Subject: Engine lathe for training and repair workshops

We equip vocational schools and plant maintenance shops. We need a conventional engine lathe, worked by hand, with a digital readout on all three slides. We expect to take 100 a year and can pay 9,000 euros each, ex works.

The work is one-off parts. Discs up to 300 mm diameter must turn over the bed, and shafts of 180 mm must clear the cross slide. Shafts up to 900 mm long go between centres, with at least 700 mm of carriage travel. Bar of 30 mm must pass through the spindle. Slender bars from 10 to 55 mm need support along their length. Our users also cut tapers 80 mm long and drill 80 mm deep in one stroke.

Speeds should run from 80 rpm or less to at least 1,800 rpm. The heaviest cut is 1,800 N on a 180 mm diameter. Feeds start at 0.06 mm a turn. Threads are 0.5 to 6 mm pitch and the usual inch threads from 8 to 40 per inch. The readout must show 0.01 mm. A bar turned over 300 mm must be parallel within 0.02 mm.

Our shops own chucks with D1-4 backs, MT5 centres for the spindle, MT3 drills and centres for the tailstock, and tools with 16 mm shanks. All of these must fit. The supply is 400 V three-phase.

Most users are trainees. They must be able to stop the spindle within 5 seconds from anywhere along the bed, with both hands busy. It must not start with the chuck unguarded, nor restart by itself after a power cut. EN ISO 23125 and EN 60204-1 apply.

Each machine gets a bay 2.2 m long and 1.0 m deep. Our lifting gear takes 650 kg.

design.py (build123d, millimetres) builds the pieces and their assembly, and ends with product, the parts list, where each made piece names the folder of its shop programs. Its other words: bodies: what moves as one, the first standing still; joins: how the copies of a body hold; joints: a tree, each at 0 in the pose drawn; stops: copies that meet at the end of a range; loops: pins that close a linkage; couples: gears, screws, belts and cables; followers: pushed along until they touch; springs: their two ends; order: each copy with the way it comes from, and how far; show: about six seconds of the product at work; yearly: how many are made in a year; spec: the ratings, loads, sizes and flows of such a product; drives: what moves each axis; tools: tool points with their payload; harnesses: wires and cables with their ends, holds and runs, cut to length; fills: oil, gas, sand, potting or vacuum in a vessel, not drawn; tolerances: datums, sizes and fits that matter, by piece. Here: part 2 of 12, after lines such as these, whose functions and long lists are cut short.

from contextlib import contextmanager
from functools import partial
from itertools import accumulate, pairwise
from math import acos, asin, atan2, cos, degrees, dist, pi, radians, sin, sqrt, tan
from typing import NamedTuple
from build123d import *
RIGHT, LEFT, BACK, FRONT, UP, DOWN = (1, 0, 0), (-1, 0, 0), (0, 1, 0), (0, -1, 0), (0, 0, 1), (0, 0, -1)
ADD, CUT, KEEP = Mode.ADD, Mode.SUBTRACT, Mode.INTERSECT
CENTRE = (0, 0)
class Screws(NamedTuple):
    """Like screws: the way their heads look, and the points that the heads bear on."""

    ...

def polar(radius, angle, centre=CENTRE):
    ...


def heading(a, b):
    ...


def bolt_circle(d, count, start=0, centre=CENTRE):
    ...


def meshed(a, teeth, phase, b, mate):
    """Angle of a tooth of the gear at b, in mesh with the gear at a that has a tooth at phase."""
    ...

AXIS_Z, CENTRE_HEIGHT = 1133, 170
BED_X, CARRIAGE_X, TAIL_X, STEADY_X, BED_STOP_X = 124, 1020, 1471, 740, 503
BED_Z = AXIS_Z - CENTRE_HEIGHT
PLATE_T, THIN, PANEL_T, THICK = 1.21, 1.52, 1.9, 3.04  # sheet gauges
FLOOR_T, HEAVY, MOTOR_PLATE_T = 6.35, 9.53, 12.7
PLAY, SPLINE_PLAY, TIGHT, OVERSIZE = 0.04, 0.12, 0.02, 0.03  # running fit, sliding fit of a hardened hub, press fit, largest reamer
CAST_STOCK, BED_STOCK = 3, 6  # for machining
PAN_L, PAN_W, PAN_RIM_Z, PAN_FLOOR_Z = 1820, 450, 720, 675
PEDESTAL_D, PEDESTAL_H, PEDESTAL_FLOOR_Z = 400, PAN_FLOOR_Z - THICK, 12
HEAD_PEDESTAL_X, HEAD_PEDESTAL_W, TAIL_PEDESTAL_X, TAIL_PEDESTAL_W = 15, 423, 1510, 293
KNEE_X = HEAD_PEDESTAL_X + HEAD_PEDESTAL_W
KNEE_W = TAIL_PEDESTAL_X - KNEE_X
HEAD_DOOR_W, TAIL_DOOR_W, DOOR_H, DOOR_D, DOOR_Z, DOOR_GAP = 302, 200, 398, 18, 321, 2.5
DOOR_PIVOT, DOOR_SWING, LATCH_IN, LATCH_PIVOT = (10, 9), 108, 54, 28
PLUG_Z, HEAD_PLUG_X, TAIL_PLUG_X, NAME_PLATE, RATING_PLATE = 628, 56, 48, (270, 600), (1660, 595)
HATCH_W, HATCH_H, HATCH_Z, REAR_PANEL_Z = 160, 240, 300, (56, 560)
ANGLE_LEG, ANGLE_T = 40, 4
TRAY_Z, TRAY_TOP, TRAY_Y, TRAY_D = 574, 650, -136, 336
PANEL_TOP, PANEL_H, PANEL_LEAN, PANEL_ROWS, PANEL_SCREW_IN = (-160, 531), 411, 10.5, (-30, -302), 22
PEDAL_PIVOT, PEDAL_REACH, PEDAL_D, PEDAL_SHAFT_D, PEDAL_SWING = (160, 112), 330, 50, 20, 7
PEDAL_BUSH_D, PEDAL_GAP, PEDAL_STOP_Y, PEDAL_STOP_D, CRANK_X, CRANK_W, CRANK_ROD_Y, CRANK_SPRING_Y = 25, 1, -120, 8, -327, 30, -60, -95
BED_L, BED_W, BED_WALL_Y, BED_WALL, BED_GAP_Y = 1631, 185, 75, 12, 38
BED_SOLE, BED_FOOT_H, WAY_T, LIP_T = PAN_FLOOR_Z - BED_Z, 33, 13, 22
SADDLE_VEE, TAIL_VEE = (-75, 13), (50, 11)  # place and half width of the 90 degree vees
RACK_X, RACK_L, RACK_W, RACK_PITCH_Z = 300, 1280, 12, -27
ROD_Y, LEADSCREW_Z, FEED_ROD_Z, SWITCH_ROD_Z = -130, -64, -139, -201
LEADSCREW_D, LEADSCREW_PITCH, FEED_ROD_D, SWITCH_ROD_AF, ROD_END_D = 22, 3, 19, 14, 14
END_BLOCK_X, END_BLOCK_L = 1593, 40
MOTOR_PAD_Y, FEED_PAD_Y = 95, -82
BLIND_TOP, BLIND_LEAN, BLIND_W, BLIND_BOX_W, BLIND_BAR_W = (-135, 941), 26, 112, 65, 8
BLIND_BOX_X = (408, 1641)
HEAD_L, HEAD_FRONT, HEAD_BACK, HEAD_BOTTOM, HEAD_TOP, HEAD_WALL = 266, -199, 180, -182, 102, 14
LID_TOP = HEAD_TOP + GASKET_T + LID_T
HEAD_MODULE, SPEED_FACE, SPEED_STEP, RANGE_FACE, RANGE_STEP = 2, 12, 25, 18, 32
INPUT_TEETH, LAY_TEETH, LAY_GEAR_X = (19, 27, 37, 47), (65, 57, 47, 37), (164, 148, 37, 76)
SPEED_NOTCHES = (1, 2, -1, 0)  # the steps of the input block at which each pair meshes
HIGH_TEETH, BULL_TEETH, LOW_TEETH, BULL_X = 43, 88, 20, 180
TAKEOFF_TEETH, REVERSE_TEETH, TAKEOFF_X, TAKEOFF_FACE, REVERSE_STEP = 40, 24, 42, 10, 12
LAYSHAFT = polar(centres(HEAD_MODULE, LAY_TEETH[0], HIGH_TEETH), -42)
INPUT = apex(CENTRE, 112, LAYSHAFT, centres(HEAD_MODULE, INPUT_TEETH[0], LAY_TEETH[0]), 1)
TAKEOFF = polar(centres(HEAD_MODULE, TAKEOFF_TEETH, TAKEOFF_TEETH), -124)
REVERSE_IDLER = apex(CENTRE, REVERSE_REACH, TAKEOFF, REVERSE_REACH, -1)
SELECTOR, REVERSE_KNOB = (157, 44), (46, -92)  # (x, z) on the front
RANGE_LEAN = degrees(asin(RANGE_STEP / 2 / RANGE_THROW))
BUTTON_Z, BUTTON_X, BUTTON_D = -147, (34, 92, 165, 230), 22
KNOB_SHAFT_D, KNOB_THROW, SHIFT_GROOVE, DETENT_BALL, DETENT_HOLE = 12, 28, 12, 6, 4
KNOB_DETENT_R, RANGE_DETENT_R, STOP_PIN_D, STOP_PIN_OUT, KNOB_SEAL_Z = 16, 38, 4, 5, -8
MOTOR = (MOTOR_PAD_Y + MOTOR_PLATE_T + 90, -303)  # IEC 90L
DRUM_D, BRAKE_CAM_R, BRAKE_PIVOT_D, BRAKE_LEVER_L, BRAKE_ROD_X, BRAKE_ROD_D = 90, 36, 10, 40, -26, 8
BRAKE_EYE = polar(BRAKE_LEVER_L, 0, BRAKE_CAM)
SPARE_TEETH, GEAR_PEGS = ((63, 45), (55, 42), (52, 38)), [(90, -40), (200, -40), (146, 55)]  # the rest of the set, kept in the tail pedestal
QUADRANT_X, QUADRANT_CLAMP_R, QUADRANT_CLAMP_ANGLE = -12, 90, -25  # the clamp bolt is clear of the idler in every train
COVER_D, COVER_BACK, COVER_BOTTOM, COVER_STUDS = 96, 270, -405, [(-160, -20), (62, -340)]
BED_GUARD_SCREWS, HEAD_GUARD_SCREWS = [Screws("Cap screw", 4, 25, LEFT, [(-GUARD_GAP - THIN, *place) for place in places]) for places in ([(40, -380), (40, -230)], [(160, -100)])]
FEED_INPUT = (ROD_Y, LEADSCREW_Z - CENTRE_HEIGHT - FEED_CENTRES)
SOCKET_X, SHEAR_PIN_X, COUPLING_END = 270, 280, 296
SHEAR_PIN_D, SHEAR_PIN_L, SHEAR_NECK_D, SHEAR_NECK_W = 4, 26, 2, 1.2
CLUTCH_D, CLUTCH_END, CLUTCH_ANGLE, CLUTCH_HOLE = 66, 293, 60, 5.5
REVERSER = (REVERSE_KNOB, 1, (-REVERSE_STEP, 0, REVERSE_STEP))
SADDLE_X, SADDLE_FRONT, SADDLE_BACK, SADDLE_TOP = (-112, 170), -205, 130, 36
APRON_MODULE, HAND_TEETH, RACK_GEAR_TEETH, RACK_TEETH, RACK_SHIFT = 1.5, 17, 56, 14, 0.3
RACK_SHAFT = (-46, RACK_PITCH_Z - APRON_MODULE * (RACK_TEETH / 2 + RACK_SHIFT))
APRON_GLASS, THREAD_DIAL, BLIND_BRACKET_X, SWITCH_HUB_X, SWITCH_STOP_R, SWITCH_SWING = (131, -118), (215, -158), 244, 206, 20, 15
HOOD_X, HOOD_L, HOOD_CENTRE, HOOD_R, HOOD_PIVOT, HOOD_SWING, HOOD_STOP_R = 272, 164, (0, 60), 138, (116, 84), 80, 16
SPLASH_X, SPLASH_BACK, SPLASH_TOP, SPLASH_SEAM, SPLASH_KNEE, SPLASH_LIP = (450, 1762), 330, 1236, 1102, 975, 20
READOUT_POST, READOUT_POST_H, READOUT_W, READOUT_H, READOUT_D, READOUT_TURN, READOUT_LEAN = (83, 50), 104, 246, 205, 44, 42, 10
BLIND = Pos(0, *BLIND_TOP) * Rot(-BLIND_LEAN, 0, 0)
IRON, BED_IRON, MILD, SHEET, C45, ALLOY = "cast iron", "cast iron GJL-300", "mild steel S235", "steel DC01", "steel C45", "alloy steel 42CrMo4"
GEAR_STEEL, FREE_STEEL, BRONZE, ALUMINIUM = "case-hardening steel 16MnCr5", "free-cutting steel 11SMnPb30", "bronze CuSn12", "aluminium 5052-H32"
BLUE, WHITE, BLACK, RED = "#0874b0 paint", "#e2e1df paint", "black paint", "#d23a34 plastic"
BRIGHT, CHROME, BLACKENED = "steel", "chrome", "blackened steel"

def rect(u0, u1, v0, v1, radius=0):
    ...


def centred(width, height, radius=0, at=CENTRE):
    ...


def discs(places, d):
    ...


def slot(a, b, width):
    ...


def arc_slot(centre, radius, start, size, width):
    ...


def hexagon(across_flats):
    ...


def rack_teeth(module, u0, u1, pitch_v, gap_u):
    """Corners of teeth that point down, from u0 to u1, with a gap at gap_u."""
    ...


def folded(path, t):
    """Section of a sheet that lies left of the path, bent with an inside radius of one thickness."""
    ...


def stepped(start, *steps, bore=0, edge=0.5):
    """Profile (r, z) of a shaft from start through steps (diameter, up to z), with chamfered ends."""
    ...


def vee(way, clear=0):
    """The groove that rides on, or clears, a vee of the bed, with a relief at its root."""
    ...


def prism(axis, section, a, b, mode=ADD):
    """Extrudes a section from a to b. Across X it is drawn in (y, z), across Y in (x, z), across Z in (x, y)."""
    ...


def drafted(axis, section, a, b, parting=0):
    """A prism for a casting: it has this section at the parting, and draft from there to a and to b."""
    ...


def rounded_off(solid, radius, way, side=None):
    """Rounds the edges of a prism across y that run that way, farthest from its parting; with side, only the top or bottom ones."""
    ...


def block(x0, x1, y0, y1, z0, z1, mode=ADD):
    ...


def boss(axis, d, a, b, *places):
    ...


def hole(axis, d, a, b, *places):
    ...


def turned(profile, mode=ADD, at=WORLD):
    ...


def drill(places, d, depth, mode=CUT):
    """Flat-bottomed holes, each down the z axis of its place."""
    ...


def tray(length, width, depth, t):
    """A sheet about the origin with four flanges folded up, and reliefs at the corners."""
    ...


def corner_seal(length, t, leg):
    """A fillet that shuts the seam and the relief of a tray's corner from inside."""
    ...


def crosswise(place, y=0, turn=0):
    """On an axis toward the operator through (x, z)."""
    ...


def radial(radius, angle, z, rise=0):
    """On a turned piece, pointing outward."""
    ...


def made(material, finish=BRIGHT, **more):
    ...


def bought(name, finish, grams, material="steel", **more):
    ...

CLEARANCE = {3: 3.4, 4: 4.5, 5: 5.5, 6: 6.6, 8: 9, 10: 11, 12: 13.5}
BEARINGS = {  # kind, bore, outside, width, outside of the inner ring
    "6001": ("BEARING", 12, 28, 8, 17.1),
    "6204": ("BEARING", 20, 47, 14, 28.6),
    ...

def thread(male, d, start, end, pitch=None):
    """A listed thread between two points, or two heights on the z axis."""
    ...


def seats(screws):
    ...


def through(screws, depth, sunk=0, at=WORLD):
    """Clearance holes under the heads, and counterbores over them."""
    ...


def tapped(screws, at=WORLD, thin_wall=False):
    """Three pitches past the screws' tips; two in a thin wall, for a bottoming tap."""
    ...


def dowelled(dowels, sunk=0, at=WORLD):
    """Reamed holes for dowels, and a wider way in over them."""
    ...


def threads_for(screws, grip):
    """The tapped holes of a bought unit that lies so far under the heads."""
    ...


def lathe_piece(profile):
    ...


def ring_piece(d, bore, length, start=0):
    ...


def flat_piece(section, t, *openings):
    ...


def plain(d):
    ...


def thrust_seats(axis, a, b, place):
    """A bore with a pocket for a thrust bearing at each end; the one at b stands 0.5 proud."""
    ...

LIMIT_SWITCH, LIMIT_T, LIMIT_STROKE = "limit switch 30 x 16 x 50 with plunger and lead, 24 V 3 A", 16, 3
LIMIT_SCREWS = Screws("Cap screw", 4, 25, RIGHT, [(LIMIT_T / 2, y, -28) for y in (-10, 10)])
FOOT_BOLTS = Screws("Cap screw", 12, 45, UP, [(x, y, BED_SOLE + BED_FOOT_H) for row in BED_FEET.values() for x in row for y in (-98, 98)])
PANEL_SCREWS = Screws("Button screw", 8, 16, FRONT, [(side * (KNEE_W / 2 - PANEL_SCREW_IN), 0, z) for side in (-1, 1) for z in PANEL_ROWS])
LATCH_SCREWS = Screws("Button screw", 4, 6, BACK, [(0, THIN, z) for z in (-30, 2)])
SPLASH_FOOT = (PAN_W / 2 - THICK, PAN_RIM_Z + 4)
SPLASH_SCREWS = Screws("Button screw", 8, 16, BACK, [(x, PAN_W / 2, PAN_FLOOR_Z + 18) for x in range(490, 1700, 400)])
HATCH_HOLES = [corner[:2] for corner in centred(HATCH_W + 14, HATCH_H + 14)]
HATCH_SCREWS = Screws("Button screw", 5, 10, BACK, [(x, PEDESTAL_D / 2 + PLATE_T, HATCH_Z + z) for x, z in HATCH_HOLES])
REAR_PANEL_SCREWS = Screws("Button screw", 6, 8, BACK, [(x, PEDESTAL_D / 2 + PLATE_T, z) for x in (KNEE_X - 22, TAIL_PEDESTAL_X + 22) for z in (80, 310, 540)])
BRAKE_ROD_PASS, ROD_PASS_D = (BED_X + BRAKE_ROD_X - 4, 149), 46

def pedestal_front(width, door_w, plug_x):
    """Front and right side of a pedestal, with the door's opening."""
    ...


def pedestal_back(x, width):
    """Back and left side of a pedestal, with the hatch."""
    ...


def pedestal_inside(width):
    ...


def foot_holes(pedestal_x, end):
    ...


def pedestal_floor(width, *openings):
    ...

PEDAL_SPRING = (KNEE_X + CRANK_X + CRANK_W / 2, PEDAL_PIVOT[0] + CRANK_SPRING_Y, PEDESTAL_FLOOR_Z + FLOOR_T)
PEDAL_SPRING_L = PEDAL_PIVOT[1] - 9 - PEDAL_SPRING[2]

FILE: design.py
PEDAL_COIL = (3, 10, 20)  # wire, active coils, how much longer it is when free


@made(MILD, BLUE)
def make_head_pedestal_floor():
    return pedestal_floor(HEAD_PEDESTAL_W, discs([(PEDAL_SPRING[0] - HEAD_PEDESTAL_X, PEDAL_SPRING[1])], 8))


@made(SHEET, BLUE)
def make_tail_pedestal_front():
    with BuildPart() as part:
        pedestal_front(TAIL_PEDESTAL_W, TAIL_DOOR_W, TAIL_PLUG_X)
    return part.part


@made(SHEET, BLUE)
def make_tail_pedestal_back():
    with BuildPart() as part:
        pedestal_back(TAIL_PEDESTAL_X, TAIL_PEDESTAL_W)
        hole("X", PEDAL_BUSH_D, 0, THICK, PEDAL_PIVOT)
    return part.part


@made(MILD, BLUE)
def make_tail_pedestal_top():
    return flat_piece(pedestal_inside(TAIL_PEDESTAL_W), HEAVY, foot_holes(TAIL_PEDESTAL_X, "tail"))


@made(MILD, BLUE)
def make_tail_pedestal_floor():
    return pedestal_floor(TAIL_PEDESTAL_W, discs(GEAR_PEGS, 8))


@bought("nickel-plated blanking plug 12", CHROME, 4)
def make_blanking_plug():
    return lathe_piece([(0, -6), (6 + 2 * TIGHT, -6), (6 + 2 * TIGHT, 0), (8, 0), (8, 3, 2.5), (0, 3)])


def door_piece(width, hinge_side):
    """Lies face down, its top toward -y."""
    latch_x = -hinge_side * (width / 2 - LATCH_IN)
    with BuildPart() as part:
        tray(width, DOOR_H, DOOR_D, THIN)
        hole("Y", 6.2, -DOOR_H, DOOR_H, (hinge_side * (width / 2 - DOOR_PIVOT[0]), DOOR_PIVOT[1]))
        hole("Z", 18.5, 0, THIN, (latch_x, -LATCH_PIVOT))
        hole("Z", CLEARANCE[LATCH_SCREWS.d], 0, THIN, *[(latch_x, -z) for _, _, z in LATCH_SCREWS.heads])
    return part.part


@made(SHEET, BLUE)
def make_head_door():
    return door_piece(HEAD_DOOR_W, -1)


@made(SHEET, BLUE)
def make_tail_door():
    return door_piece(TAIL_DOOR_W, 1)


@made(MILD, BLUE)
def make_hinge_lug():
    return flat_piece(rect(-20, 20, THICK - DOOR_PIVOT[1], 10, 1), FLOOR_T, plain(6))


@made(SHEET, BLUE)
def make_striker():  # the door shuts on its face, the latch's tongue turns in behind it
    with BuildPart() as part:
        prism("Z", folded([(-14, DOOR_D), (DOOR_GAP + 2, DOOR_D), (DOOR_GAP + 2, THICK), (24, THICK)], PANEL_T), -20, 20)
    return part.part


LATCH, TONGUE_Y = "flush swing-handle cam latch", DOOR_D + PANEL_T + 0.05


@bought(LATCH, CHROME, 90, "zinc", threads=threads_for(LATCH_SCREWS, THIN))
def make_latch_case():
    with BuildPart() as part:
        prism("Y", [(-16, 48, 11), (-16, -26, 30), (-8, -48, 7), (8, -48, 7), (16, -26, 30), (16, 48, 11)], -10, 0)
        prism("Y", rect(-20, 20, -42, 42), -10, -7, CUT)
        boss("Y", 18, 0, TONGUE_Y - 0.1, (0, LATCH_PIVOT))
        hole("Y", 10.1, -10, TONGUE_Y, (0, LATCH_PIVOT))
        tapped(LATCH_SCREWS, thin_wall=True)
    return part.part


@bought(LATCH, CHROME, 50, "zinc")
def make_latch_handle():
    with BuildPart() as part:
        prism("Y", [(-11, 39, 10), (-10, -24, 20), (-5, -40, 4), (5, -40, 4), (10, -24, 20), (11, 39, 10)], -12, -7)
        boss("Y", 10, -7, TONGUE_Y, (0, LATCH_PIVOT))
        prism("Y", centred(7, 7, 0, (0, LATCH_PIVOT)), TONGUE_Y, TONGUE_Y + 4)
    return part.part


@bought(LATCH, "zinc steel", 19)
def make_latch_tongue():
    return flat_piece(rect(-9, LATCH_IN - 3, -9, 9, 6), 2.5, centred(7, 7))


@made(ALUMINIUM, "aluminium")
def make_name_plate():
    return flat_piece(centred(296, 98, 2), PLATE_T)


@made(ALUMINIUM, WHITE)
def make_rating_plate():
    return flat_piece(centred(84, 62, 2), PLATE_T)


def angle_bar(length):
    prism("Z", [(0, 0), (ANGLE_LEG, 0), (ANGLE_LEG, ANGLE_T), (ANGLE_T, ANGLE_T), (ANGLE_T, ANGLE_LEG), (0, ANGLE_LEG)], -length / 2, length / 2)


@made(MILD, BLUE)
def make_tray_rail():
    with BuildPart() as part:
        angle_bar(TRAY_D)
    return part.part


@made(MILD, BLUE)
def make_panel_bracket():
    span = PANEL_ROWS[0] - PANEL_ROWS[1]
    with BuildPart() as part:
        angle_bar(span + 40)
        hole("Y", PANEL_SCREWS.d, 0, ANGLE_T, *[(PANEL_SCREW_IN, side * span / 2) for side in (-1, 1)])
    return part.part


@made(SHEET, WHITE)
def make_front_panel():
    flange = 20
    with BuildPart() as part:
        prism("X", folded([(flange, 0), (0, 0), (0, -PANEL_H), (flange, -PANEL_H)], PANEL_T), 2 - KNEE_W / 2, KNEE_W / 2 - 2)
        through(PANEL_SCREWS, PANEL_T)
    return part.part


@made(SHEET, BLACK)
def make_rear_panel():
    with BuildPart() as part:
        prism("Y", rect(KNEE_X - 34, TAIL_PEDESTAL_X + 34, *REAR_PANEL_Z, 4), PEDESTAL_D / 2, PEDESTAL_D / 2 + PLATE_T)
        through(REAR_PANEL_SCREWS, PLATE_T)
    return part.part


@made(SHEET, BLUE)
def make_hatch_cover():
    return flat_piece(centred(HATCH_W + 32, HATCH_H + 32, 6), PLATE_T, discs(HATCH_HOLES, CLEARANCE[HATCH_SCREWS.d]))


@made(SHEET, BLUE)
def make_pan():
    chute = rect(KNEE_X + 30 - PAN_L / 2, TAIL_PEDESTAL_X - 30 - PAN_L / 2, TRAY_Y + 10, TRAY_Y + TRAY_D - 15, 20)
    with BuildPart() as part:
        tray(PAN_L, PAN_W, PAN_RIM_Z - PEDESTAL_H, THICK)
        prism("Z", chute, 0, THICK, CUT)
        hole("Z", CLEARANCE[FOOT_BOLTS.d], 0, THICK, *[(BED_X + x - PAN_L / 2, y) for x, y, _ in FOOT_BOLTS.heads])
        hole("Z", ROD_PASS_D, 0, THICK, (BRAKE_ROD_PASS[0] - PAN_L / 2, BRAKE_ROD_PASS[1]))
        through(SPLASH_SCREWS, THICK, at=Pos(-PAN_L / 2, 0, -PEDESTAL_H))
    return part.part


@bought("oil-proof polyurethane seam sealer, 4 ml", "#0874b0 rubber", 5, "rubber PU")
def make_pan_sealer():
    return corner_seal(PAN_RIM_Z - PAN_FLOOR_Z - 1, THICK, 14)


TRAY_L, TRAY_H = KNEE_W - 2 * ANGLE_T - 1, TRAY_TOP - THIN - TRAY_Z


@made(SHEET, WHITE)
def make_chip_tray():
    with BuildPart() as part:
        tray(TRAY_L, TRAY_D, TRAY_H, THIN)
    return part.part


SEAM_L = 69


@bought("oil-proof polyurethane seam sealer, 2 ml", "grey rubber", 2.5, "rubber PU")
def make_seam_sealer():
    return corner_seal(SEAM_L, THIN, 6.5)


@made(SHEET, WHITE)
def make_tray_front():
    height, overhang, notch = 86, 24, 46
    with BuildPart() as part:
        prism("X", folded([(10, 0), (-overhang, 0), (-THIN, -height)], THIN), 2 - KNEE_W / 2, KNEE_W / 2 - 2)
        with Locations(*[Pos(side * KNEE_W / 2, -THIN, -height) * Rot(degrees(atan2(overhang - THIN, height)), 0, 0) for side in (-1, 1)]):
            Box(2 * notch, 10, 16, mode=CUT)
    return part.part


@made(MILD, BLACK)
def make_pedal_bar():
    return ring_piece(PEDAL_D, PEDAL_D - 4, KNEE_W - 2 * (PEDAL_GAP + 2 + HEAVY))


@made(MILD, BLACK)
def make_pedal_arm():
    with BuildPart() as part:
        prism("Z", slot(CENTRE, (-PEDAL_REACH, 0), 28), 0, HEAVY)
        boss("Z", 40, 0, HEAVY)
        boss("Z", PEDAL_D + 2, 0, HEAVY, (-PEDAL_REACH, 0))
        hole("Z", PEDAL_SHAFT_D, 0, HEAVY)
        hole("Z", PEDAL_STOP_D, 0, HEAVY, (PEDAL_STOP_Y, 0))
    return part.part


@made(MILD, BLACK)
def make_pedal_shaft():
    with BuildPart() as part:
        turned(stepped(CRANK_X - 2, (PEDAL_SHAFT_D, KNEE_W + 15), edge=1))
        hole("Y", 6, -PEDAL_SHAFT_D, PEDAL_SHAFT_D, (0, CRANK_X + CRANK_W / 2))
    return part.part


@bought("flanged bronze bush 20x25x12", "bronze", 23, "bronze")
def make_pedal_bush():
    return lathe_piece(stepped(-10, (PEDAL_BUSH_D, 0), (32, 2), bore=PEDAL_SHAFT_D + 0.08))


PEDAL_LUG_X = CRANK_X + CRANK_W + 2.2
BRAKE_SWITCH = Pos(PEDAL_LUG_X - LIMIT_T / 2, -12, -15) * Rot(0, 0, 180)  # so near the pivot that it has stroke left with worn linings


@made(MILD, BLUE)
def make_pedal_lug():  # carries the pedal's bush and the brake switch
    wall = PEDESTAL_D / 2 - THICK - PEDAL_PIVOT[0]
    switch_holes = discs([tuple((BRAKE_SWITCH * seat).position)[1:] for seat in seats(LIMIT_SCREWS)], LIMIT_SCREWS.d)
    return flat_piece([(-42, -53, 8), (10, -53, 8), (wall, -24), (wall, 24), (-42, 24, 20)], HEAVY, plain(PEDAL_BUSH_D), switch_holes)


@made(MILD, BLACKENED)
def make_pedal_crank():
    with BuildPart() as part:
        block(0, CRANK_W, CRANK_SPRING_Y - 17, 20, -15, 15)
        hole("X", PEDAL_SHAFT_D + OVERSIZE, 0, CRANK_W)
        hole("X", BRAKE_ROD_D, 0, CRANK_W, (CRANK_ROD_Y, 0))
        hole("Z", 6, -15, 15, (CRANK_W / 2, 0))
        hole("Z", 25, -15, -9, (CRANK_W / 2, CRANK_SPRING_Y))
    return part.part


@made("spring steel", BLACKENED)
def make_pedal_spring():
    return ring_piece(22, 22 - 2 * PEDAL_COIL[0], PEDAL_SPRING_L)


BRAKE_ROD_ENDS = ((PEDAL_PIVOT[0] + CRANK_ROD_Y, PEDAL_PIVOT[1]), (BRAKE_EYE[0], AXIS_Z + BRAKE_EYE[1]))


@made(MILD, "zinc steel", threads=[thread(True, BRAKE_ROD_D, 16, 40), thread(True, BRAKE_ROD_D, dist(*BRAKE_ROD_ENDS) - 40, dist(*BRAKE_ROD_ENDS) - 16)])
def make_brake_rod():
    return lathe_piece(stepped(16, (BRAKE_ROD_D, dist(*BRAKE_ROD_ENDS) - 16)))


ANGLE_JOINT = "angle ball joint DIN 71802 M8"


@bought(ANGLE_JOINT, "zinc steel", 25, threads=[thread(False, BRAKE_ROD_D, 12, 30)])
def make_joint_socket():
    with BuildPart() as part:
        boss("Z", 13, 0, 30)
        boss("X", 20, -8, 7)
        hole("Z", BRAKE_ROD_D, 12, 30)
        hole("X", 12.1, -6, 7)
    return part.part


@bought(ANGLE_JOINT, "zinc steel", 18, threads=[thread(True, BRAKE_ROD_D, 13, 23)])
def make_joint_stud():
    with BuildPart() as part:
        turned([(0, -6), (6, -6, 5), (6, 4), (4, 6), (4, 23), (0, 23)])
        prism("Z", hexagon(11), 9, 13)
    return part.part


@made(MILD, BLUE)
def make_pan_collar():  # keeps coolant from the brake rod's hole
    return ring_piece(ROD_PASS_D + 4, ROD_PASS_D, 40)


@made(SHEET, WHITE)
def make_lower_splash_wall():
    path = [(SPLASH_FOOT[0], PAN_FLOOR_Z + 4), SPLASH_FOOT, (SPLASH_BACK, SPLASH_KNEE), (SPLASH_BACK, SPLASH_SEAM + SPLASH_LIP)]
    with BuildPart() as part:
        prism("X", folded(path, THIN), *SPLASH_X)
        through(SPLASH_SCREWS, THICK + THIN)
    return part.part


@made(SHEET, WHITE)
def make_upper_splash_wall():
    back, brim = SPLASH_BACK - THIN, SPLASH_BACK - 30
    with BuildPart() as part:
        prism("X", folded([(back, SPLASH_SEAM), (back, SPLASH_TOP), (brim, SPLASH_TOP), (brim, SPLASH_TOP - 16)], THIN), *SPLASH_X)
    return part.part


WING_TOP, WING_KNEE = (SPLASH_BACK - 34, SPLASH_TOP), (180, 935)
WING_LEAN = heading(WING_KNEE, WING_TOP)


def splash_wing(hand):
    """An end of the splash wall; its front edge is folded in. The fold lies along y, from the knee up."""
    reach = dist(WING_KNEE, WING_TOP)
    corners = [(SPLASH_BACK, SPLASH_TOP), (SPLASH_BACK, SPLASH_KNEE), SPLASH_FOOT, (125, SPLASH_FOOT[1])]
    corners = [polar(dist(WING_KNEE, corner), heading(WING_KNEE, corner) - WING_LEAN) for corner in corners]
    with BuildPart() as part:
        prism("Y", folded([(THIN, -8), (THIN, 0), (-SPLASH_LIP, 0)], THIN), 0, reach)
        prism("X", [(0, -2 * THIN), (reach, -2 * THIN), *corners], 0, THIN)
        if hand < 0:
            mirror(about=Plane.YZ, mode=Mode.REPLACE)
    return part.part


@made(SHEET, WHITE)
def make_right_splash_wing():
    return splash_wing(1)


@made(SHEET, WHITE)
def make_left_splash_wing():
    return splash_wing(-1)


# ======== Bed, rods and blinds

HEAD_BOLTS = Screws("Cap screw", 12, 45, UP, [(x, y, 24) for x in (104, 210) for y in (-36, 16)])
FEED_BOLTS = Screws("Cap screw", 8, 20, FRONT, [(x, FEED_PAD_Y - 6, z) for x, z in ((80, -36), (80, -212), (170, -218), (240, -34), (240, -101))])
MOTOR_PLATE_BOLTS = Screws("Hex bolt", 10, 30, BACK, [(x, MOTOR_PAD_Y + MOTOR_PLATE_T, CENTRE_HEIGHT + MOTOR[1] + z) for x in (18, 224) for z in (-70, 70)])
QUADRANT_CLAMP = polar(QUADRANT_CLAMP_R, QUADRANT_CLAMP_ANGLE, (ROD_Y, FEED_INPUT[1] + CENTRE_HEIGHT))
QUADRANT_BOLT = Screws("Hex bolt", 10, 30, LEFT, [(QUADRANT_X - HEAVY, *QUADRANT_CLAMP)])
RACK_SCREWS = Screws("Cap screw", 4, 16, FRONT, [(RACK_X + x, 4.5 - BED_WALL_Y - RACK_W, -WAY_T - 6) for x in range(20, RACK_L, 206)])
RACK_DOWELS = Screws("Dowel", 6, 20, FRONT, [(x + 20, -BED_WALL_Y - RACK_W, z) for x, _, z in RACK_SCREWS.heads[1::2]])  # take the feed force
END_BLOCK_SCREWS = Screws("Cap screw", 8, 80, FRONT, [(END_BLOCK_X + END_BLOCK_L / 2, -143, z) for z in (-44, -119)])
END_BLOCK_DOWELS = Screws("Dowel", 8, 60, FRONT, [(END_BLOCK_X + END_BLOCK_L / 2, -BED_WALL_Y - 48, z) for z in (-92, -170)])
FEED_DOWELS = Screws("Dowel", 8, 20, FRONT, [(x, FEED_PAD_Y - 7, z) for x, z in ((36, -110), (160, -40))])  # above the oil
TROUGH_X, TROUGH_Z, TROUGH_BACK = (330, 1510), -168, 190
TROUGH_SCREWS = Screws("Cap screw", 6, 16, BACK, [(x, BED_WALL_Y + THIN, TROUGH_Z + 34) for x in range(TROUGH_X[0] + 50, TROUGH_X[1], 360)])
TAIL_STOP_X = BED_L - 60  # a gusset of the end wall stops the tailstock's clamp plate, at 1000 between centres
BED_STUD = (COVER_STUDS[1][0], COVER_STUDS[1][1] + CENTRE_HEIGHT)
LONG_SCALE_X, LONG_SCALE_L, LONG_SCALE_Z = 400, 1000, -62
LONG_SCALE_SCREWS = Screws("Cap screw", 5, 30, BACK, [(LONG_SCALE_X + x, BED_WALL_Y + PLATE_T + 20, LONG_SCALE_Z) for x in (10, LONG_SCALE_L - 10)])


BED_GIRDER, BED_BELLY, BED_FOOT_W, BED_RIB_T, BED_INSIDE = -177, -243, 230, 10, BED_WALL_Y - BED_WALL
BED_RIBS = [HEAD_L - BED_RIB_T, 480, 700, 920, 1140, 1380, BED_L - BED_RIB_T]
# The machined pads on its sides: the face's y, then from and to in x and in z
BED_PADS = [
    (FEED_PAD_Y, -BED_STOCK, HEAD_L + 2, BED_BELLY, -WAY_T),
    (-BED_WALL_Y, RACK_X - 4, BED_L + BED_STOCK, -36, -WAY_T),
    (-BED_WALL_Y, END_BLOCK_X - 4, BED_L + BED_STOCK, -230, -WAY_T),
    *[(MOTOR_PAD_Y, x - 23, x + 23, BED_BELLY + 8, -33) for x, _, _ in MOTOR_PLATE_BOLTS.heads[::2]],
    (BED_WALL_Y, LONG_SCALE_X - 4, LONG_SCALE_X + LONG_SCALE_L + 4, LONG_SCALE_Z - 20, LONG_SCALE_Z + 20),
]


def bed_vee(way, stock=0):
    y, half = way[0], way[1] + sqrt(2) * stock
    return [(y - half, 0), (y - 2, half - 2), (y + 2, half - 2), (y + half, 0)]


def bed_casting():
    """Parted along its middle, and solid where the core goes."""
    left, right, sole, belly = -BED_STOCK, BED_L + BED_STOCK, BED_SOLE - BED_STOCK, BED_BELLY
    head_foot, tail_foot = (left, 328), (1423, 1610)
    side = [(left, 0), (left, sole), (head_foot[1], sole), (head_foot[1], belly, 6), (575, belly, 40), (691, BED_GIRDER, 60), (1247, BED_GIRDER, 60),
            (tail_foot[0], belly + 5, 10), (tail_foot[0], sole), (tail_foot[1], sole), (tail_foot[1], belly, 6), (right, belly), (right, 0)]
    with BuildPart() as part:
        add(drafted("Y", side, -BED_WALL_Y, BED_WALL_Y))
        add(drafted("Y", rect(left, right, -WAY_T - BED_STOCK, BED_STOCK), -BED_W / 2 - 4, BED_W / 2 + 4))
        for way in (SADDLE_VEE, TAIL_VEE):
            prism("X", bed_vee(way, 4), -CAST_STOCK, BED_L + CAST_STOCK)
        for foot in (head_foot, tail_foot):
            add(rounded_off(drafted("Y", rect(*foot, sole, BED_SOLE + BED_FOOT_H + CAST_STOCK), -BED_FOOT_W / 2, BED_FOOT_W / 2), 8, UP))
        for y, *sides in BED_PADS:
            add(drafted("Y", rect(*sides), 0, y + 4 * y / abs(y)))
        add(drafted("Y", rect(QUADRANT_X - BED_STOCK, 0, QUADRANT_CLAMP[1] - 20, QUADRANT_CLAMP[1] + 20), QUADRANT_CLAMP[0] - 19, 0))
    return part.part


def bed_rooms(stock=0):
    """The bays between the ribs, through which the chips fall, and the slot for the tailstock's clamp."""
    inside, rib_top, end_wall, gusset_top = BED_INSIDE, -66, 16, stock - LIP_T - 8
    gusset = [(TAIL_STOP_X, gusset_top), (TAIL_STOP_X, -42, 6), (BED_RIBS[-1], -90), (BED_RIBS[-1], gusset_top)]
    with BuildPart() as part:
        prism("Z", rect(end_wall, BED_RIBS[0], -inside, inside, 10), BED_SOLE - BED_STOCK, -28)
        for left, right in zip(BED_RIBS, BED_RIBS[1:]):
            prism("Z", rect(left + BED_RIB_T, right, -inside, inside, 10), BED_SOLE - BED_STOCK, rib_top)
        block(HEAD_L, BED_RIBS[-1], -inside, inside, rib_top, -LIP_T - stock)
        block(HEAD_L, BED_L + BED_STOCK, stock - BED_GAP_Y, BED_GAP_Y - stock, -LIP_T, BED_STOCK)
        block(HEAD_L, BED_RIBS[-1], stock - BED_GAP_Y, BED_GAP_Y - stock, rib_top, 0)
        prism("Y", gusset, -BED_RIB_T / 2, BED_RIB_T / 2, CUT)
        prism("X", [(4 - inside, BED_BELLY - 1), (inside - 4, BED_BELLY - 1), (inside - 10, BED_GIRDER - 8, 8), (10 - inside, BED_GIRDER - 8, 8)], BED_RIBS[-1] - 10, BED_L + BED_STOCK)
    return part.part


@made(BED_IRON, WHITE, threads=[thread(False, 10, (0, *BED_STUD), (15, *BED_STUD))])
def make_bed():
    with BuildPart() as part:
        add(bed_casting())
        add(bed_rooms(), mode=CUT)
        block(0, BED_L, -BED_FOOT_W, BED_FOOT_W, BED_SOLE, -WAY_T, KEEP)
        for side in (-1, 1):
            block(0 if side > 0 else HEAD_L, BED_L, side * BED_WALL_Y, side * BED_W, -WAY_T - BED_STOCK, -WAY_T, CUT)
        for y, left, right, low, high in BED_PADS:
            block(left, right, y, 1.2 * y, low, high, CUT)
        block(0, BED_L, -BED_W / 2, BED_W / 2, -WAY_T, 0)
        block(HEAD_L, BED_L, -BED_GAP_Y, BED_GAP_Y, -WAY_T, 0, CUT)
        for way in (SADDLE_VEE, TAIL_VEE):
            prism("X", bed_vee(way), 0, BED_L)
        boss("X", 30, QUADRANT_X, 0, QUADRANT_CLAMP)
        through(FOOT_BOLTS, BED_FOOT_H, CAST_STOCK)
        for screws in (HEAD_BOLTS, FEED_BOLTS, MOTOR_PLATE_BOLTS, QUADRANT_BOLT, RACK_SCREWS, END_BLOCK_SCREWS, LONG_SCALE_SCREWS, TROUGH_SCREWS):
            tapped(screws, thin_wall=screws in (HEAD_BOLTS, FEED_BOLTS, QUADRANT_BOLT, LONG_SCALE_SCREWS))
        tapped(BED_GUARD_SCREWS, Pos(0, 0, CENTRE_HEIGHT))
        for dowels in (END_BLOCK_DOWELS, FEED_DOWELS, RACK_DOWELS):
            dowelled(dowels)
        for x in BLIND_BOX_X:
            tapped(BLIND_FOOT_SCREWS, Pos(x - BED_X, 0, -BED_Z))
        hole("X", 10, 0, 16, BED_STUD)
    return part.part


@made(C45)
def make_rack():
    teeth = rack_teeth(APRON_MODULE, RACK_X, RACK_X + RACK_L, RACK_PITCH_Z, CARRIAGE_X - BED_X + RACK_SHAFT[0])
    with BuildPart() as part:
        prism("Y", [*teeth, (RACK_X + RACK_L, -WAY_T), (RACK_X, -WAY_T)], -BED_WALL_Y - RACK_W, -BED_WALL_Y)
        through(RACK_SCREWS, RACK_W, 5)
        dowelled(RACK_DOWELS)
    return part.part


END_BLOCK_FRONT = -152
END_BLOCK_OILERS = [crosswise((END_BLOCK_X + 26, z), END_BLOCK_FRONT) for z in (LEADSCREW_Z, FEED_ROD_Z)]
ROD_TAIL, FEED_KEY_W, FEED_KEYWAY = END_BLOCK_X + END_BLOCK_L, 5, (COUPLING_END - 4, END_BLOCK_X - 8)


@made(IRON, WHITE)
def make_end_block():
    with BuildPart() as part:
        prism("X", [(END_BLOCK_FRONT, -219, 4), (-BED_WALL_Y, -219), (-BED_WALL_Y, -17), (END_BLOCK_FRONT, -17, 4)], END_BLOCK_X, ROD_TAIL)
        thrust_seats("X", END_BLOCK_X, ROD_TAIL, (ROD_Y, LEADSCREW_Z))
        hole("X", ROD_END_D, END_BLOCK_X, ROD_TAIL, (ROD_Y, FEED_ROD_Z))
        hole("X", 12, END_BLOCK_X, ROD_TAIL, (ROD_Y, SWITCH_ROD_Z))
        through(END_BLOCK_SCREWS, 70, 10)
        dowelled(END_BLOCK_DOWELS, 30)
        drill(END_BLOCK_OILERS, 6, 18)
    return part.part


@made(C45, BLACKENED, threads=[thread(True, LEADSCREW_D, COUPLING_END + 20, END_BLOCK_X - 20, LEADSCREW_PITCH), thread(True, 12, ROD_TAIL - 1, ROD_TAIL + 25)])
def make_leadscrew():  # Tr22x3
    with BuildPart() as part:
        turned(stepped(SOCKET_X + 1, (ROD_END_D - PLAY, COUPLING_END + 1), (LEADSCREW_D, END_BLOCK_X), (BEARINGS["51101"][1], ROD_TAIL + 25)))
        hole("X", SHEAR_PIN_D, -ROD_END_D, ROD_END_D, (0, SHEAR_PIN_X))
    return part.part


@made(C45, BLACKENED)
def make_feed_rod():
    with BuildPart() as part:
        turned(stepped(SOCKET_X + 1, (ROD_END_D - PLAY, COUPLING_END + 1), (FEED_ROD_D - PLAY, END_BLOCK_X - 0.2), (ROD_END_D - PLAY, ROD_TAIL + 2)))
        prism("X", slot((0, FEED_KEYWAY[0] + FEED_KEY_W / 2), (0, FEED_KEYWAY[1] - FEED_KEY_W / 2), FEED_KEY_W), ROD_END_D / 2, FEED_ROD_D, CUT)
        drill([radial(ROD_END_D / 2, CLUTCH_ANGLE, SHEAR_PIN_X)], CLUTCH_HOLE, ROD_END_D)
    return part.part


@made(C45, BLACKENED)
def make_switch_rod():
    with BuildPart() as part:
        turned(stepped(HEAD_L - 45, (12 - PLAY, ROD_TAIL + 2)))
        prism("Z", hexagon(SWITCH_ROD_AF), HEAD_L + 0.2, END_BLOCK_X - 0.2)
        hole("X", 4, -SWITCH_ROD_AF, SWITCH_ROD_AF, (0, SWITCH_PIN_X))
    return part.part


@made("brass C360", "brass")
def make_shear_pin():  # its necks lie where the leadscrew meets its coupling; only its head is tight
    with BuildPart() as part:
        turned(stepped(-SHEAR_PIN_L / 2, (SHEAR_PIN_D - PLAY, ROD_END_D / 2), (SHEAR_PIN_D + TIGHT, SHEAR_PIN_L / 2), edge=0.4))
        for z in (-ROD_END_D / 2, ROD_END_D / 2):
            turned(rect(SHEAR_NECK_D / 2, SHEAR_PIN_D, z - SHEAR_NECK_W / 2, z + SHEAR_NECK_W / 2), CUT)
    return part.part


BLIND_UNIT = "roll-up cover with self-winding spring steel band, 112 wide, 850 pull-out"
BLIND_SPANS = ((BLIND_BOX_X[0] + BLIND_BOX_W, CARRIAGE_X + SADDLE_X[0] - BLIND_BAR_W), (CARRIAGE_X + BLIND_BRACKET_X + BLIND_BAR_W, BLIND_BOX_X[1]))
BLIND_BOX_BACK = 4
BLIND_BOX_SCREWS = Screws("Button screw", 5, 10, BACK, [(BLIND_BOX_W / 2 + x, BLIND_BOX_BACK + THICK, -72) for x in (-12, 12)])
BLIND_FOOT_SCREWS = Screws("Cap screw", 6, 16, FRONT, [(BLIND_BOX_W / 2 + x, -BED_WALL_Y - THICK, BED_Z - 124) for x in (-12, 12)])
BLIND_BAR_HOLES, BLIND_BAR_GRIP = [(-7, -45), (-7, -95)], 5.5


@bought(BLIND_UNIT, "black plastic", 700, threads=threads_for(BLIND_BOX_SCREWS, THICK))
def make_blind_box():
    with BuildPart() as part:
        prism("Z", [(0, BLIND_BOX_BACK), (0, -46, 5), (BLIND_BOX_W, -46, 5), (BLIND_BOX_W, BLIND_BOX_BACK)], -BLIND_W - 3, 23)
        tapped(BLIND_BOX_SCREWS)
    return part.part


def blind_piece(span):
    return flat_piece(centred(0.3, BLIND_W), span[1] - span[0])


@bought(BLIND_UNIT, "#38353a paint", 100, "spring steel", flexible=True)
def make_left_blind():
    return blind_piece(BLIND_SPANS[0])


@bought(BLIND_UNIT, "#38353a paint", 100, "spring steel", flexible=True)
def make_right_blind():
    return blind_piece(BLIND_SPANS[1])


@bought(BLIND_UNIT, "black plastic", 35, "aluminium")
def make_blind_bar():
    with BuildPart() as part:
        block(0, BLIND_BAR_W, -13, 1, -BLIND_W, 0)
        hole("X", CLEARANCE[4], 0, BLIND_BAR_W, *BLIND_BAR_HOLES)
        for x in (0, BLIND_BAR_GRIP):
            hole("X", 8, x, x + BLIND_BAR_W - BLIND_BAR_GRIP, *BLIND_BAR_HOLES)
    return part.part


@made(SHEET, WHITE)
def make_blind_foot():  # passes between leadscrew and feed rod
    top, knee = [tuple((BLIND * Pos(0, BLIND_BOX_BACK, z)).position)[1:] for z in (-60, -94)]
    with BuildPart() as part:
        prism("X", folded([top, knee, (-BED_WALL_Y - THICK, knee[1]), (-BED_WALL_Y - THICK, BED_Z - 134)], THICK), 10, BLIND_BOX_W - 10)
        through(BLIND_BOX_SCREWS, THICK, at=BLIND)
        through(BLIND_FOOT_SCREWS, THICK)
    return part.part


BED_STOP_L, THIMBLE_L, STOP_SPINDLE = 62, 46, (-107, 8)
BED_STOP_SCREWS = Screws("Cap screw", 6, 16, DOWN, [(x, -102, -WAY_T - FLOOR_T) for x in (14, BED_STOP_L - 14)])


@made(C45, threads=[thread(False, 10, (10, *STOP_SPINDLE), (BED_STOP_L, *STOP_SPINDLE), 1)])
def make_bed_stop():
    with BuildPart() as part:
        prism("X", [(-118, -12), (-94, -12), (-94, 1), (-58, 1), (-58, 29), (-104, 29), (-118, 15)], 0, BED_STOP_L)
        prism("X", vee(SADDLE_VEE), 0, BED_STOP_L, CUT)
        hole("X", 10, 10, BED_STOP_L, STOP_SPINDLE)
        tapped(BED_STOP_SCREWS)
    return part.part


@made(MILD)
def make_bed_stop_clamp():
    return flat_piece(rect(0, BED_STOP_L, -116, -88, 2), FLOOR_T, discs([head[:2] for head in BED_STOP_SCREWS.heads], CLEARANCE[6]))


GRAVER_D, TICK_DEPTH, TICK_L = 0.8, 0.15, (3, 4.5)  # as long as the graver's flutes
GRAVER_RISE = GRAVER_D / 2 - TICK_DEPTH


def graduation(d, count, z):
    """The graver's strokes round a drum; every fifth is longer."""
    return [((*place, z), (*place, z + TICK_L[k % 5 == 0])) for k, place in enumerate(bolt_circle(d + 2 * GRAVER_RISE, count))]


def index_mark(d, end, angle=90, centre=CENTRE):
    """The stroke that a dial is read against, at the end of a drum."""
    place = polar(d / 2 + GRAVER_RISE, angle, centre)
    return [((*place, end - TICK_L[1]), (*place, end))]


def engrave(strokes):
    add([Solid.make_cylinder(GRAVER_D / 2, dist(a, b), Plane(a, z_dir=Vector(b) - Vector(a))) for a, b in strokes], mode=CUT)


THIMBLE_TICKS = graduation(24, 20, 2)


@made(FREE_STEEL, CHROME, threads=[thread(True, 10, -35, 2, 1)])
def make_stop_thimble():
    with BuildPart() as part:
        turned(stepped(-35, (10, 2), (24, 18), (20, 21), (24, 40), (8, THIMBLE_L)))
        engrave(THIMBLE_TICKS)
    return part.part


SCALE = "glass scale with read head, 5 V TTL, 0.005, travel "


@bought(SCALE + "850", "aluminium", 1100, "aluminium")
def make_long_scale():
    with BuildPart() as part:
        prism("X", centred(20, 32, 2, (BED_WALL_Y + PLATE_T + 10, LONG_SCALE_Z)), LONG_SCALE_X, LONG_SCALE_X + LONG_SCALE_L)
        through(LONG_SCALE_SCREWS, 20)
    return part.part


@made(ALUMINIUM, "aluminium")
def make_long_scale_cover():
    back, top = BED_WALL_Y + 42, LONG_SCALE_Z + 22
    with BuildPart() as part:
        prism("X", folded([(back, top - 14), (back, top), (BED_WALL_Y, top), (BED_WALL_Y, top - 38)], PLATE_T), LONG_SCALE_X, LONG_SCALE_X + LONG_SCALE_L)
        through(LONG_SCALE_SCREWS, 22)
    return part.part


@made(SHEET, WHITE)
def make_cable_trough():  # the carriage's cables roll in it in a U
    with BuildPart() as part:
        prism("X", folded([(BED_WALL_Y, TROUGH_Z + 46), (BED_WALL_Y, TROUGH_Z), (TROUGH_BACK, TROUGH_Z), (TROUGH_BACK, TROUGH_Z + 20)], THIN), *TROUGH_X)
        through(TROUGH_SCREWS, THIN)
    return part.part


# ======== Headstock

LID_SCREWS = Screws("Cap screw", 6, 20, UP, [(x, y, LID_TOP - 7) for x in (22, HEAD_L / 2, HEAD_L - 22) for y in (HEAD_FRONT + 8, HEAD_BACK - 8)])

FRONT_CAP_T, REAR_CAP_T, FRONT_CAP_HOLES, REAR_CAP_HOLES, SMALL_CAP_HOLES = 16, 10, bolt_circle(132, 4, 45), bolt_circle(103, 4, 25), bolt_circle(60, 3, 60)
FRONT_CAP_SCREWS = Screws("Cap screw", 6, 20, RIGHT, [(HEAD_L + FRONT_CAP_T - 7, *place) for place in FRONT_CAP_HOLES])
REAR_CAP_SCREWS = Screws("Cap screw", 6, 20, LEFT, [(-REAR_CAP_T, *place) for place in REAR_CAP_HOLES])
BRAKE_HOLES, CAP_SPIGOT_D, CAP_SEAL_Z = [polar(30, angle) for angle in (60, 120, 240, 300)], BEARINGS["6204"][2], 4
LAY_CAP_SCREWS = Screws("Cap screw", 5, 16, LEFT, [(-6, LAYSHAFT[0] + u, LAYSHAFT[1] + v) for u, v in SMALL_CAP_HOLES])
BRAKE_SCREWS = Screws("Cap screw", 6, 16, LEFT, [(-6, INPUT[0] + u, INPUT[1] + v) for u, v in BRAKE_HOLES])
ALIGN_SCREWS = Screws("Set screw", 8, 8, RIGHT, [(HEAD_L, y, -130) for y in (-84, 43)])
POST_FOOT_HOLES = bolt_circle(54, 3, 90)
READOUT_POST_SCREWS = Screws("Cap screw", 6, 16, UP, [(READOUT_POST[0] + u, READOUT_POST[1] + v, LID_TOP + 8) for u, v in POST_FOOT_HOLES])
EYE_BOLTS = Screws("Eye bolt", 8, 13, UP, [(x, 0, HEAD_TOP) for x in (HEAD_WALL / 2, HEAD_L - HEAD_WALL / 2)])  # DIN 580, to lift it with the lid off
HOOD_STOP, HOOD_STOP_D, HOOD_HOLE_L = polar(HOOD_STOP_R, 135, HOOD_PIVOT), 8, 17
OIL_WAY_D, FRONT_RETURN, REAR_RETURN = 5.5, (0, -61), (0, -50.5)  # oil that passes a spindle bearing runs back under it
HEAD_FACE, KNOB_D, RANGE_HUB_D = HEAD_FRONT - PLATE_T, 50, 98
HEAD_PLATE_SCREWS = Screws("Button screw", 3, 6, FRONT, [(x, HEAD_FACE, z) for x in (8, HEAD_L - 8) for z in (HEAD_BOTTOM + 7, HEAD_TOP - 12)])
REVERSE_BOSS_Y = TAKEOFF[0] - 56
COVER_SWITCH, COVER_PRESS = Pos(-LIMIT_T / 2, 158, LID_TOP - THIN) * Rot(0, 0, 180), 2  # the end cover's roof holds it in
SPEED_DETENT = (SELECTOR[0], HEAD_BACK - HEAD_WALL / 2)

# Angles of the shafts and teeth, so that every pair can slide into mesh
INPUT_TURN = heading(INPUT, LAYSHAFT)
LAY_TURN = INPUT_TURN + 180
HIGH_PHASE = meshed(LAYSHAFT, LAY_TEETH[0], LAY_TURN + 180 / LAY_TEETH[0], CENTRE, HIGH_TEETH)
BULL_PHASE = meshed(LAYSHAFT, LOW_TEETH, LAY_TURN, CENTRE, BULL_TEETH)
TAKEOFF_TURN = meshed(CENTRE, TAKEOFF_TEETH, 0, TAKEOFF, TAKEOFF_TEETH)
REVERSE_TURN = meshed(TAKEOFF, TAKEOFF_TEETH, TAKEOFF_TURN, REVERSE_IDLER, REVERSE_TEETH)
REVERSE_PHASE = meshed(REVERSE_IDLER, REVERSE_TEETH, REVERSE_TURN, CENTRE, TAKEOFF_TEETH)
INPUT_GEAR_X = [x - notch * SPEED_STEP for notch, x in zip(SPEED_NOTCHES, LAY_GEAR_X)]
SPEED_STROKE = (min(SPEED_NOTCHES) * SPEED_STEP, max(SPEED_NOTCHES) * SPEED_STEP)
SPEED_FINGER, ROD_BOSS_X = (INPUT_GEAR_X[3] + SPEED_FACE + 0.1, INPUT_GEAR_X[1] - 0.1), 234
REVERSE_IDLER_X = (TAKEOFF_X + 2 * REVERSE_STEP, TAKEOFF_X + 3 * REVERSE_STEP + TAKEOFF_FACE)


def crank_angles(knob):
    _, up, places = knob
    return [up * degrees(acos(x / KNOB_THROW)) for x in places]


def detent_holes(knob):
    return [polar(KNOB_DETENT_R, angle, knob[0]) for angle in crank_angles(knob)]


def stop_slot(centre, radius, angles):
    """Takes the pin that stands opposite a knob's detent, and ends its swing."""
    return arc_slot(centre, radius, min(angles) + 180, max(angles) - min(angles), STOP_PIN_D + 0.06)


def knob_slot(knob):
    return stop_slot(knob[0], KNOB_DETENT_R, crank_angles(knob))


RANGE_DETENTS = (270 - RANGE_LEAN, 270 + RANGE_LEAN)
HEAD_PLAN, HEAD_FLOOR = rect(0, HEAD_L, HEAD_FRONT, HEAD_BACK, 3), 26 - CENTRE_HEIGHT
HEAD_SEAT = [[(y, z - CENTRE_HEIGHT) for y, z, *_ in section] for section in (rect(-BED_W / 2 - 2, BED_W / 2 + 2, -20, 0), vee(TAIL_VEE), vee(SADDLE_VEE, 2))]


def headstock_slots():
    return knob_slot(REVERSER), stop_slot(SELECTOR, RANGE_DETENT_R, RANGE_DETENTS)


def headstock_rooms():
    """The oil bath of the gears, and in front under it a dry room for the buttons."""
    left, right, front, back, step_y, step_z = HEAD_WALL, HEAD_L - HEAD_WALL, HEAD_FRONT + HEAD_WALL, HEAD_BACK - HEAD_WALL, -140, BUTTON_Z + 32
    with BuildPart() as part:
        prism("X", [(front, step_z), (step_y, step_z), (step_y, HEAD_FLOOR), (back, HEAD_FLOOR), (back, LID_TOP), (front, LID_TOP)], left, right)
        block(left, right, HEAD_FRONT - 10, step_y - 10, BUTTON_Z - 23, BUTTON_Z + 23)
        fillet(part.edges(), 6)
    return part.part


HEAD_STUD_THREADS = [thread(False, 10, (0, *COVER_STUDS[0]), (HEAD_WALL, *COVER_STUDS[0])), thread(False, 10, (HEAD_L, *HOOD_PIVOT), (HEAD_L - HOOD_HOLE_L, *HOOD_PIVOT))]
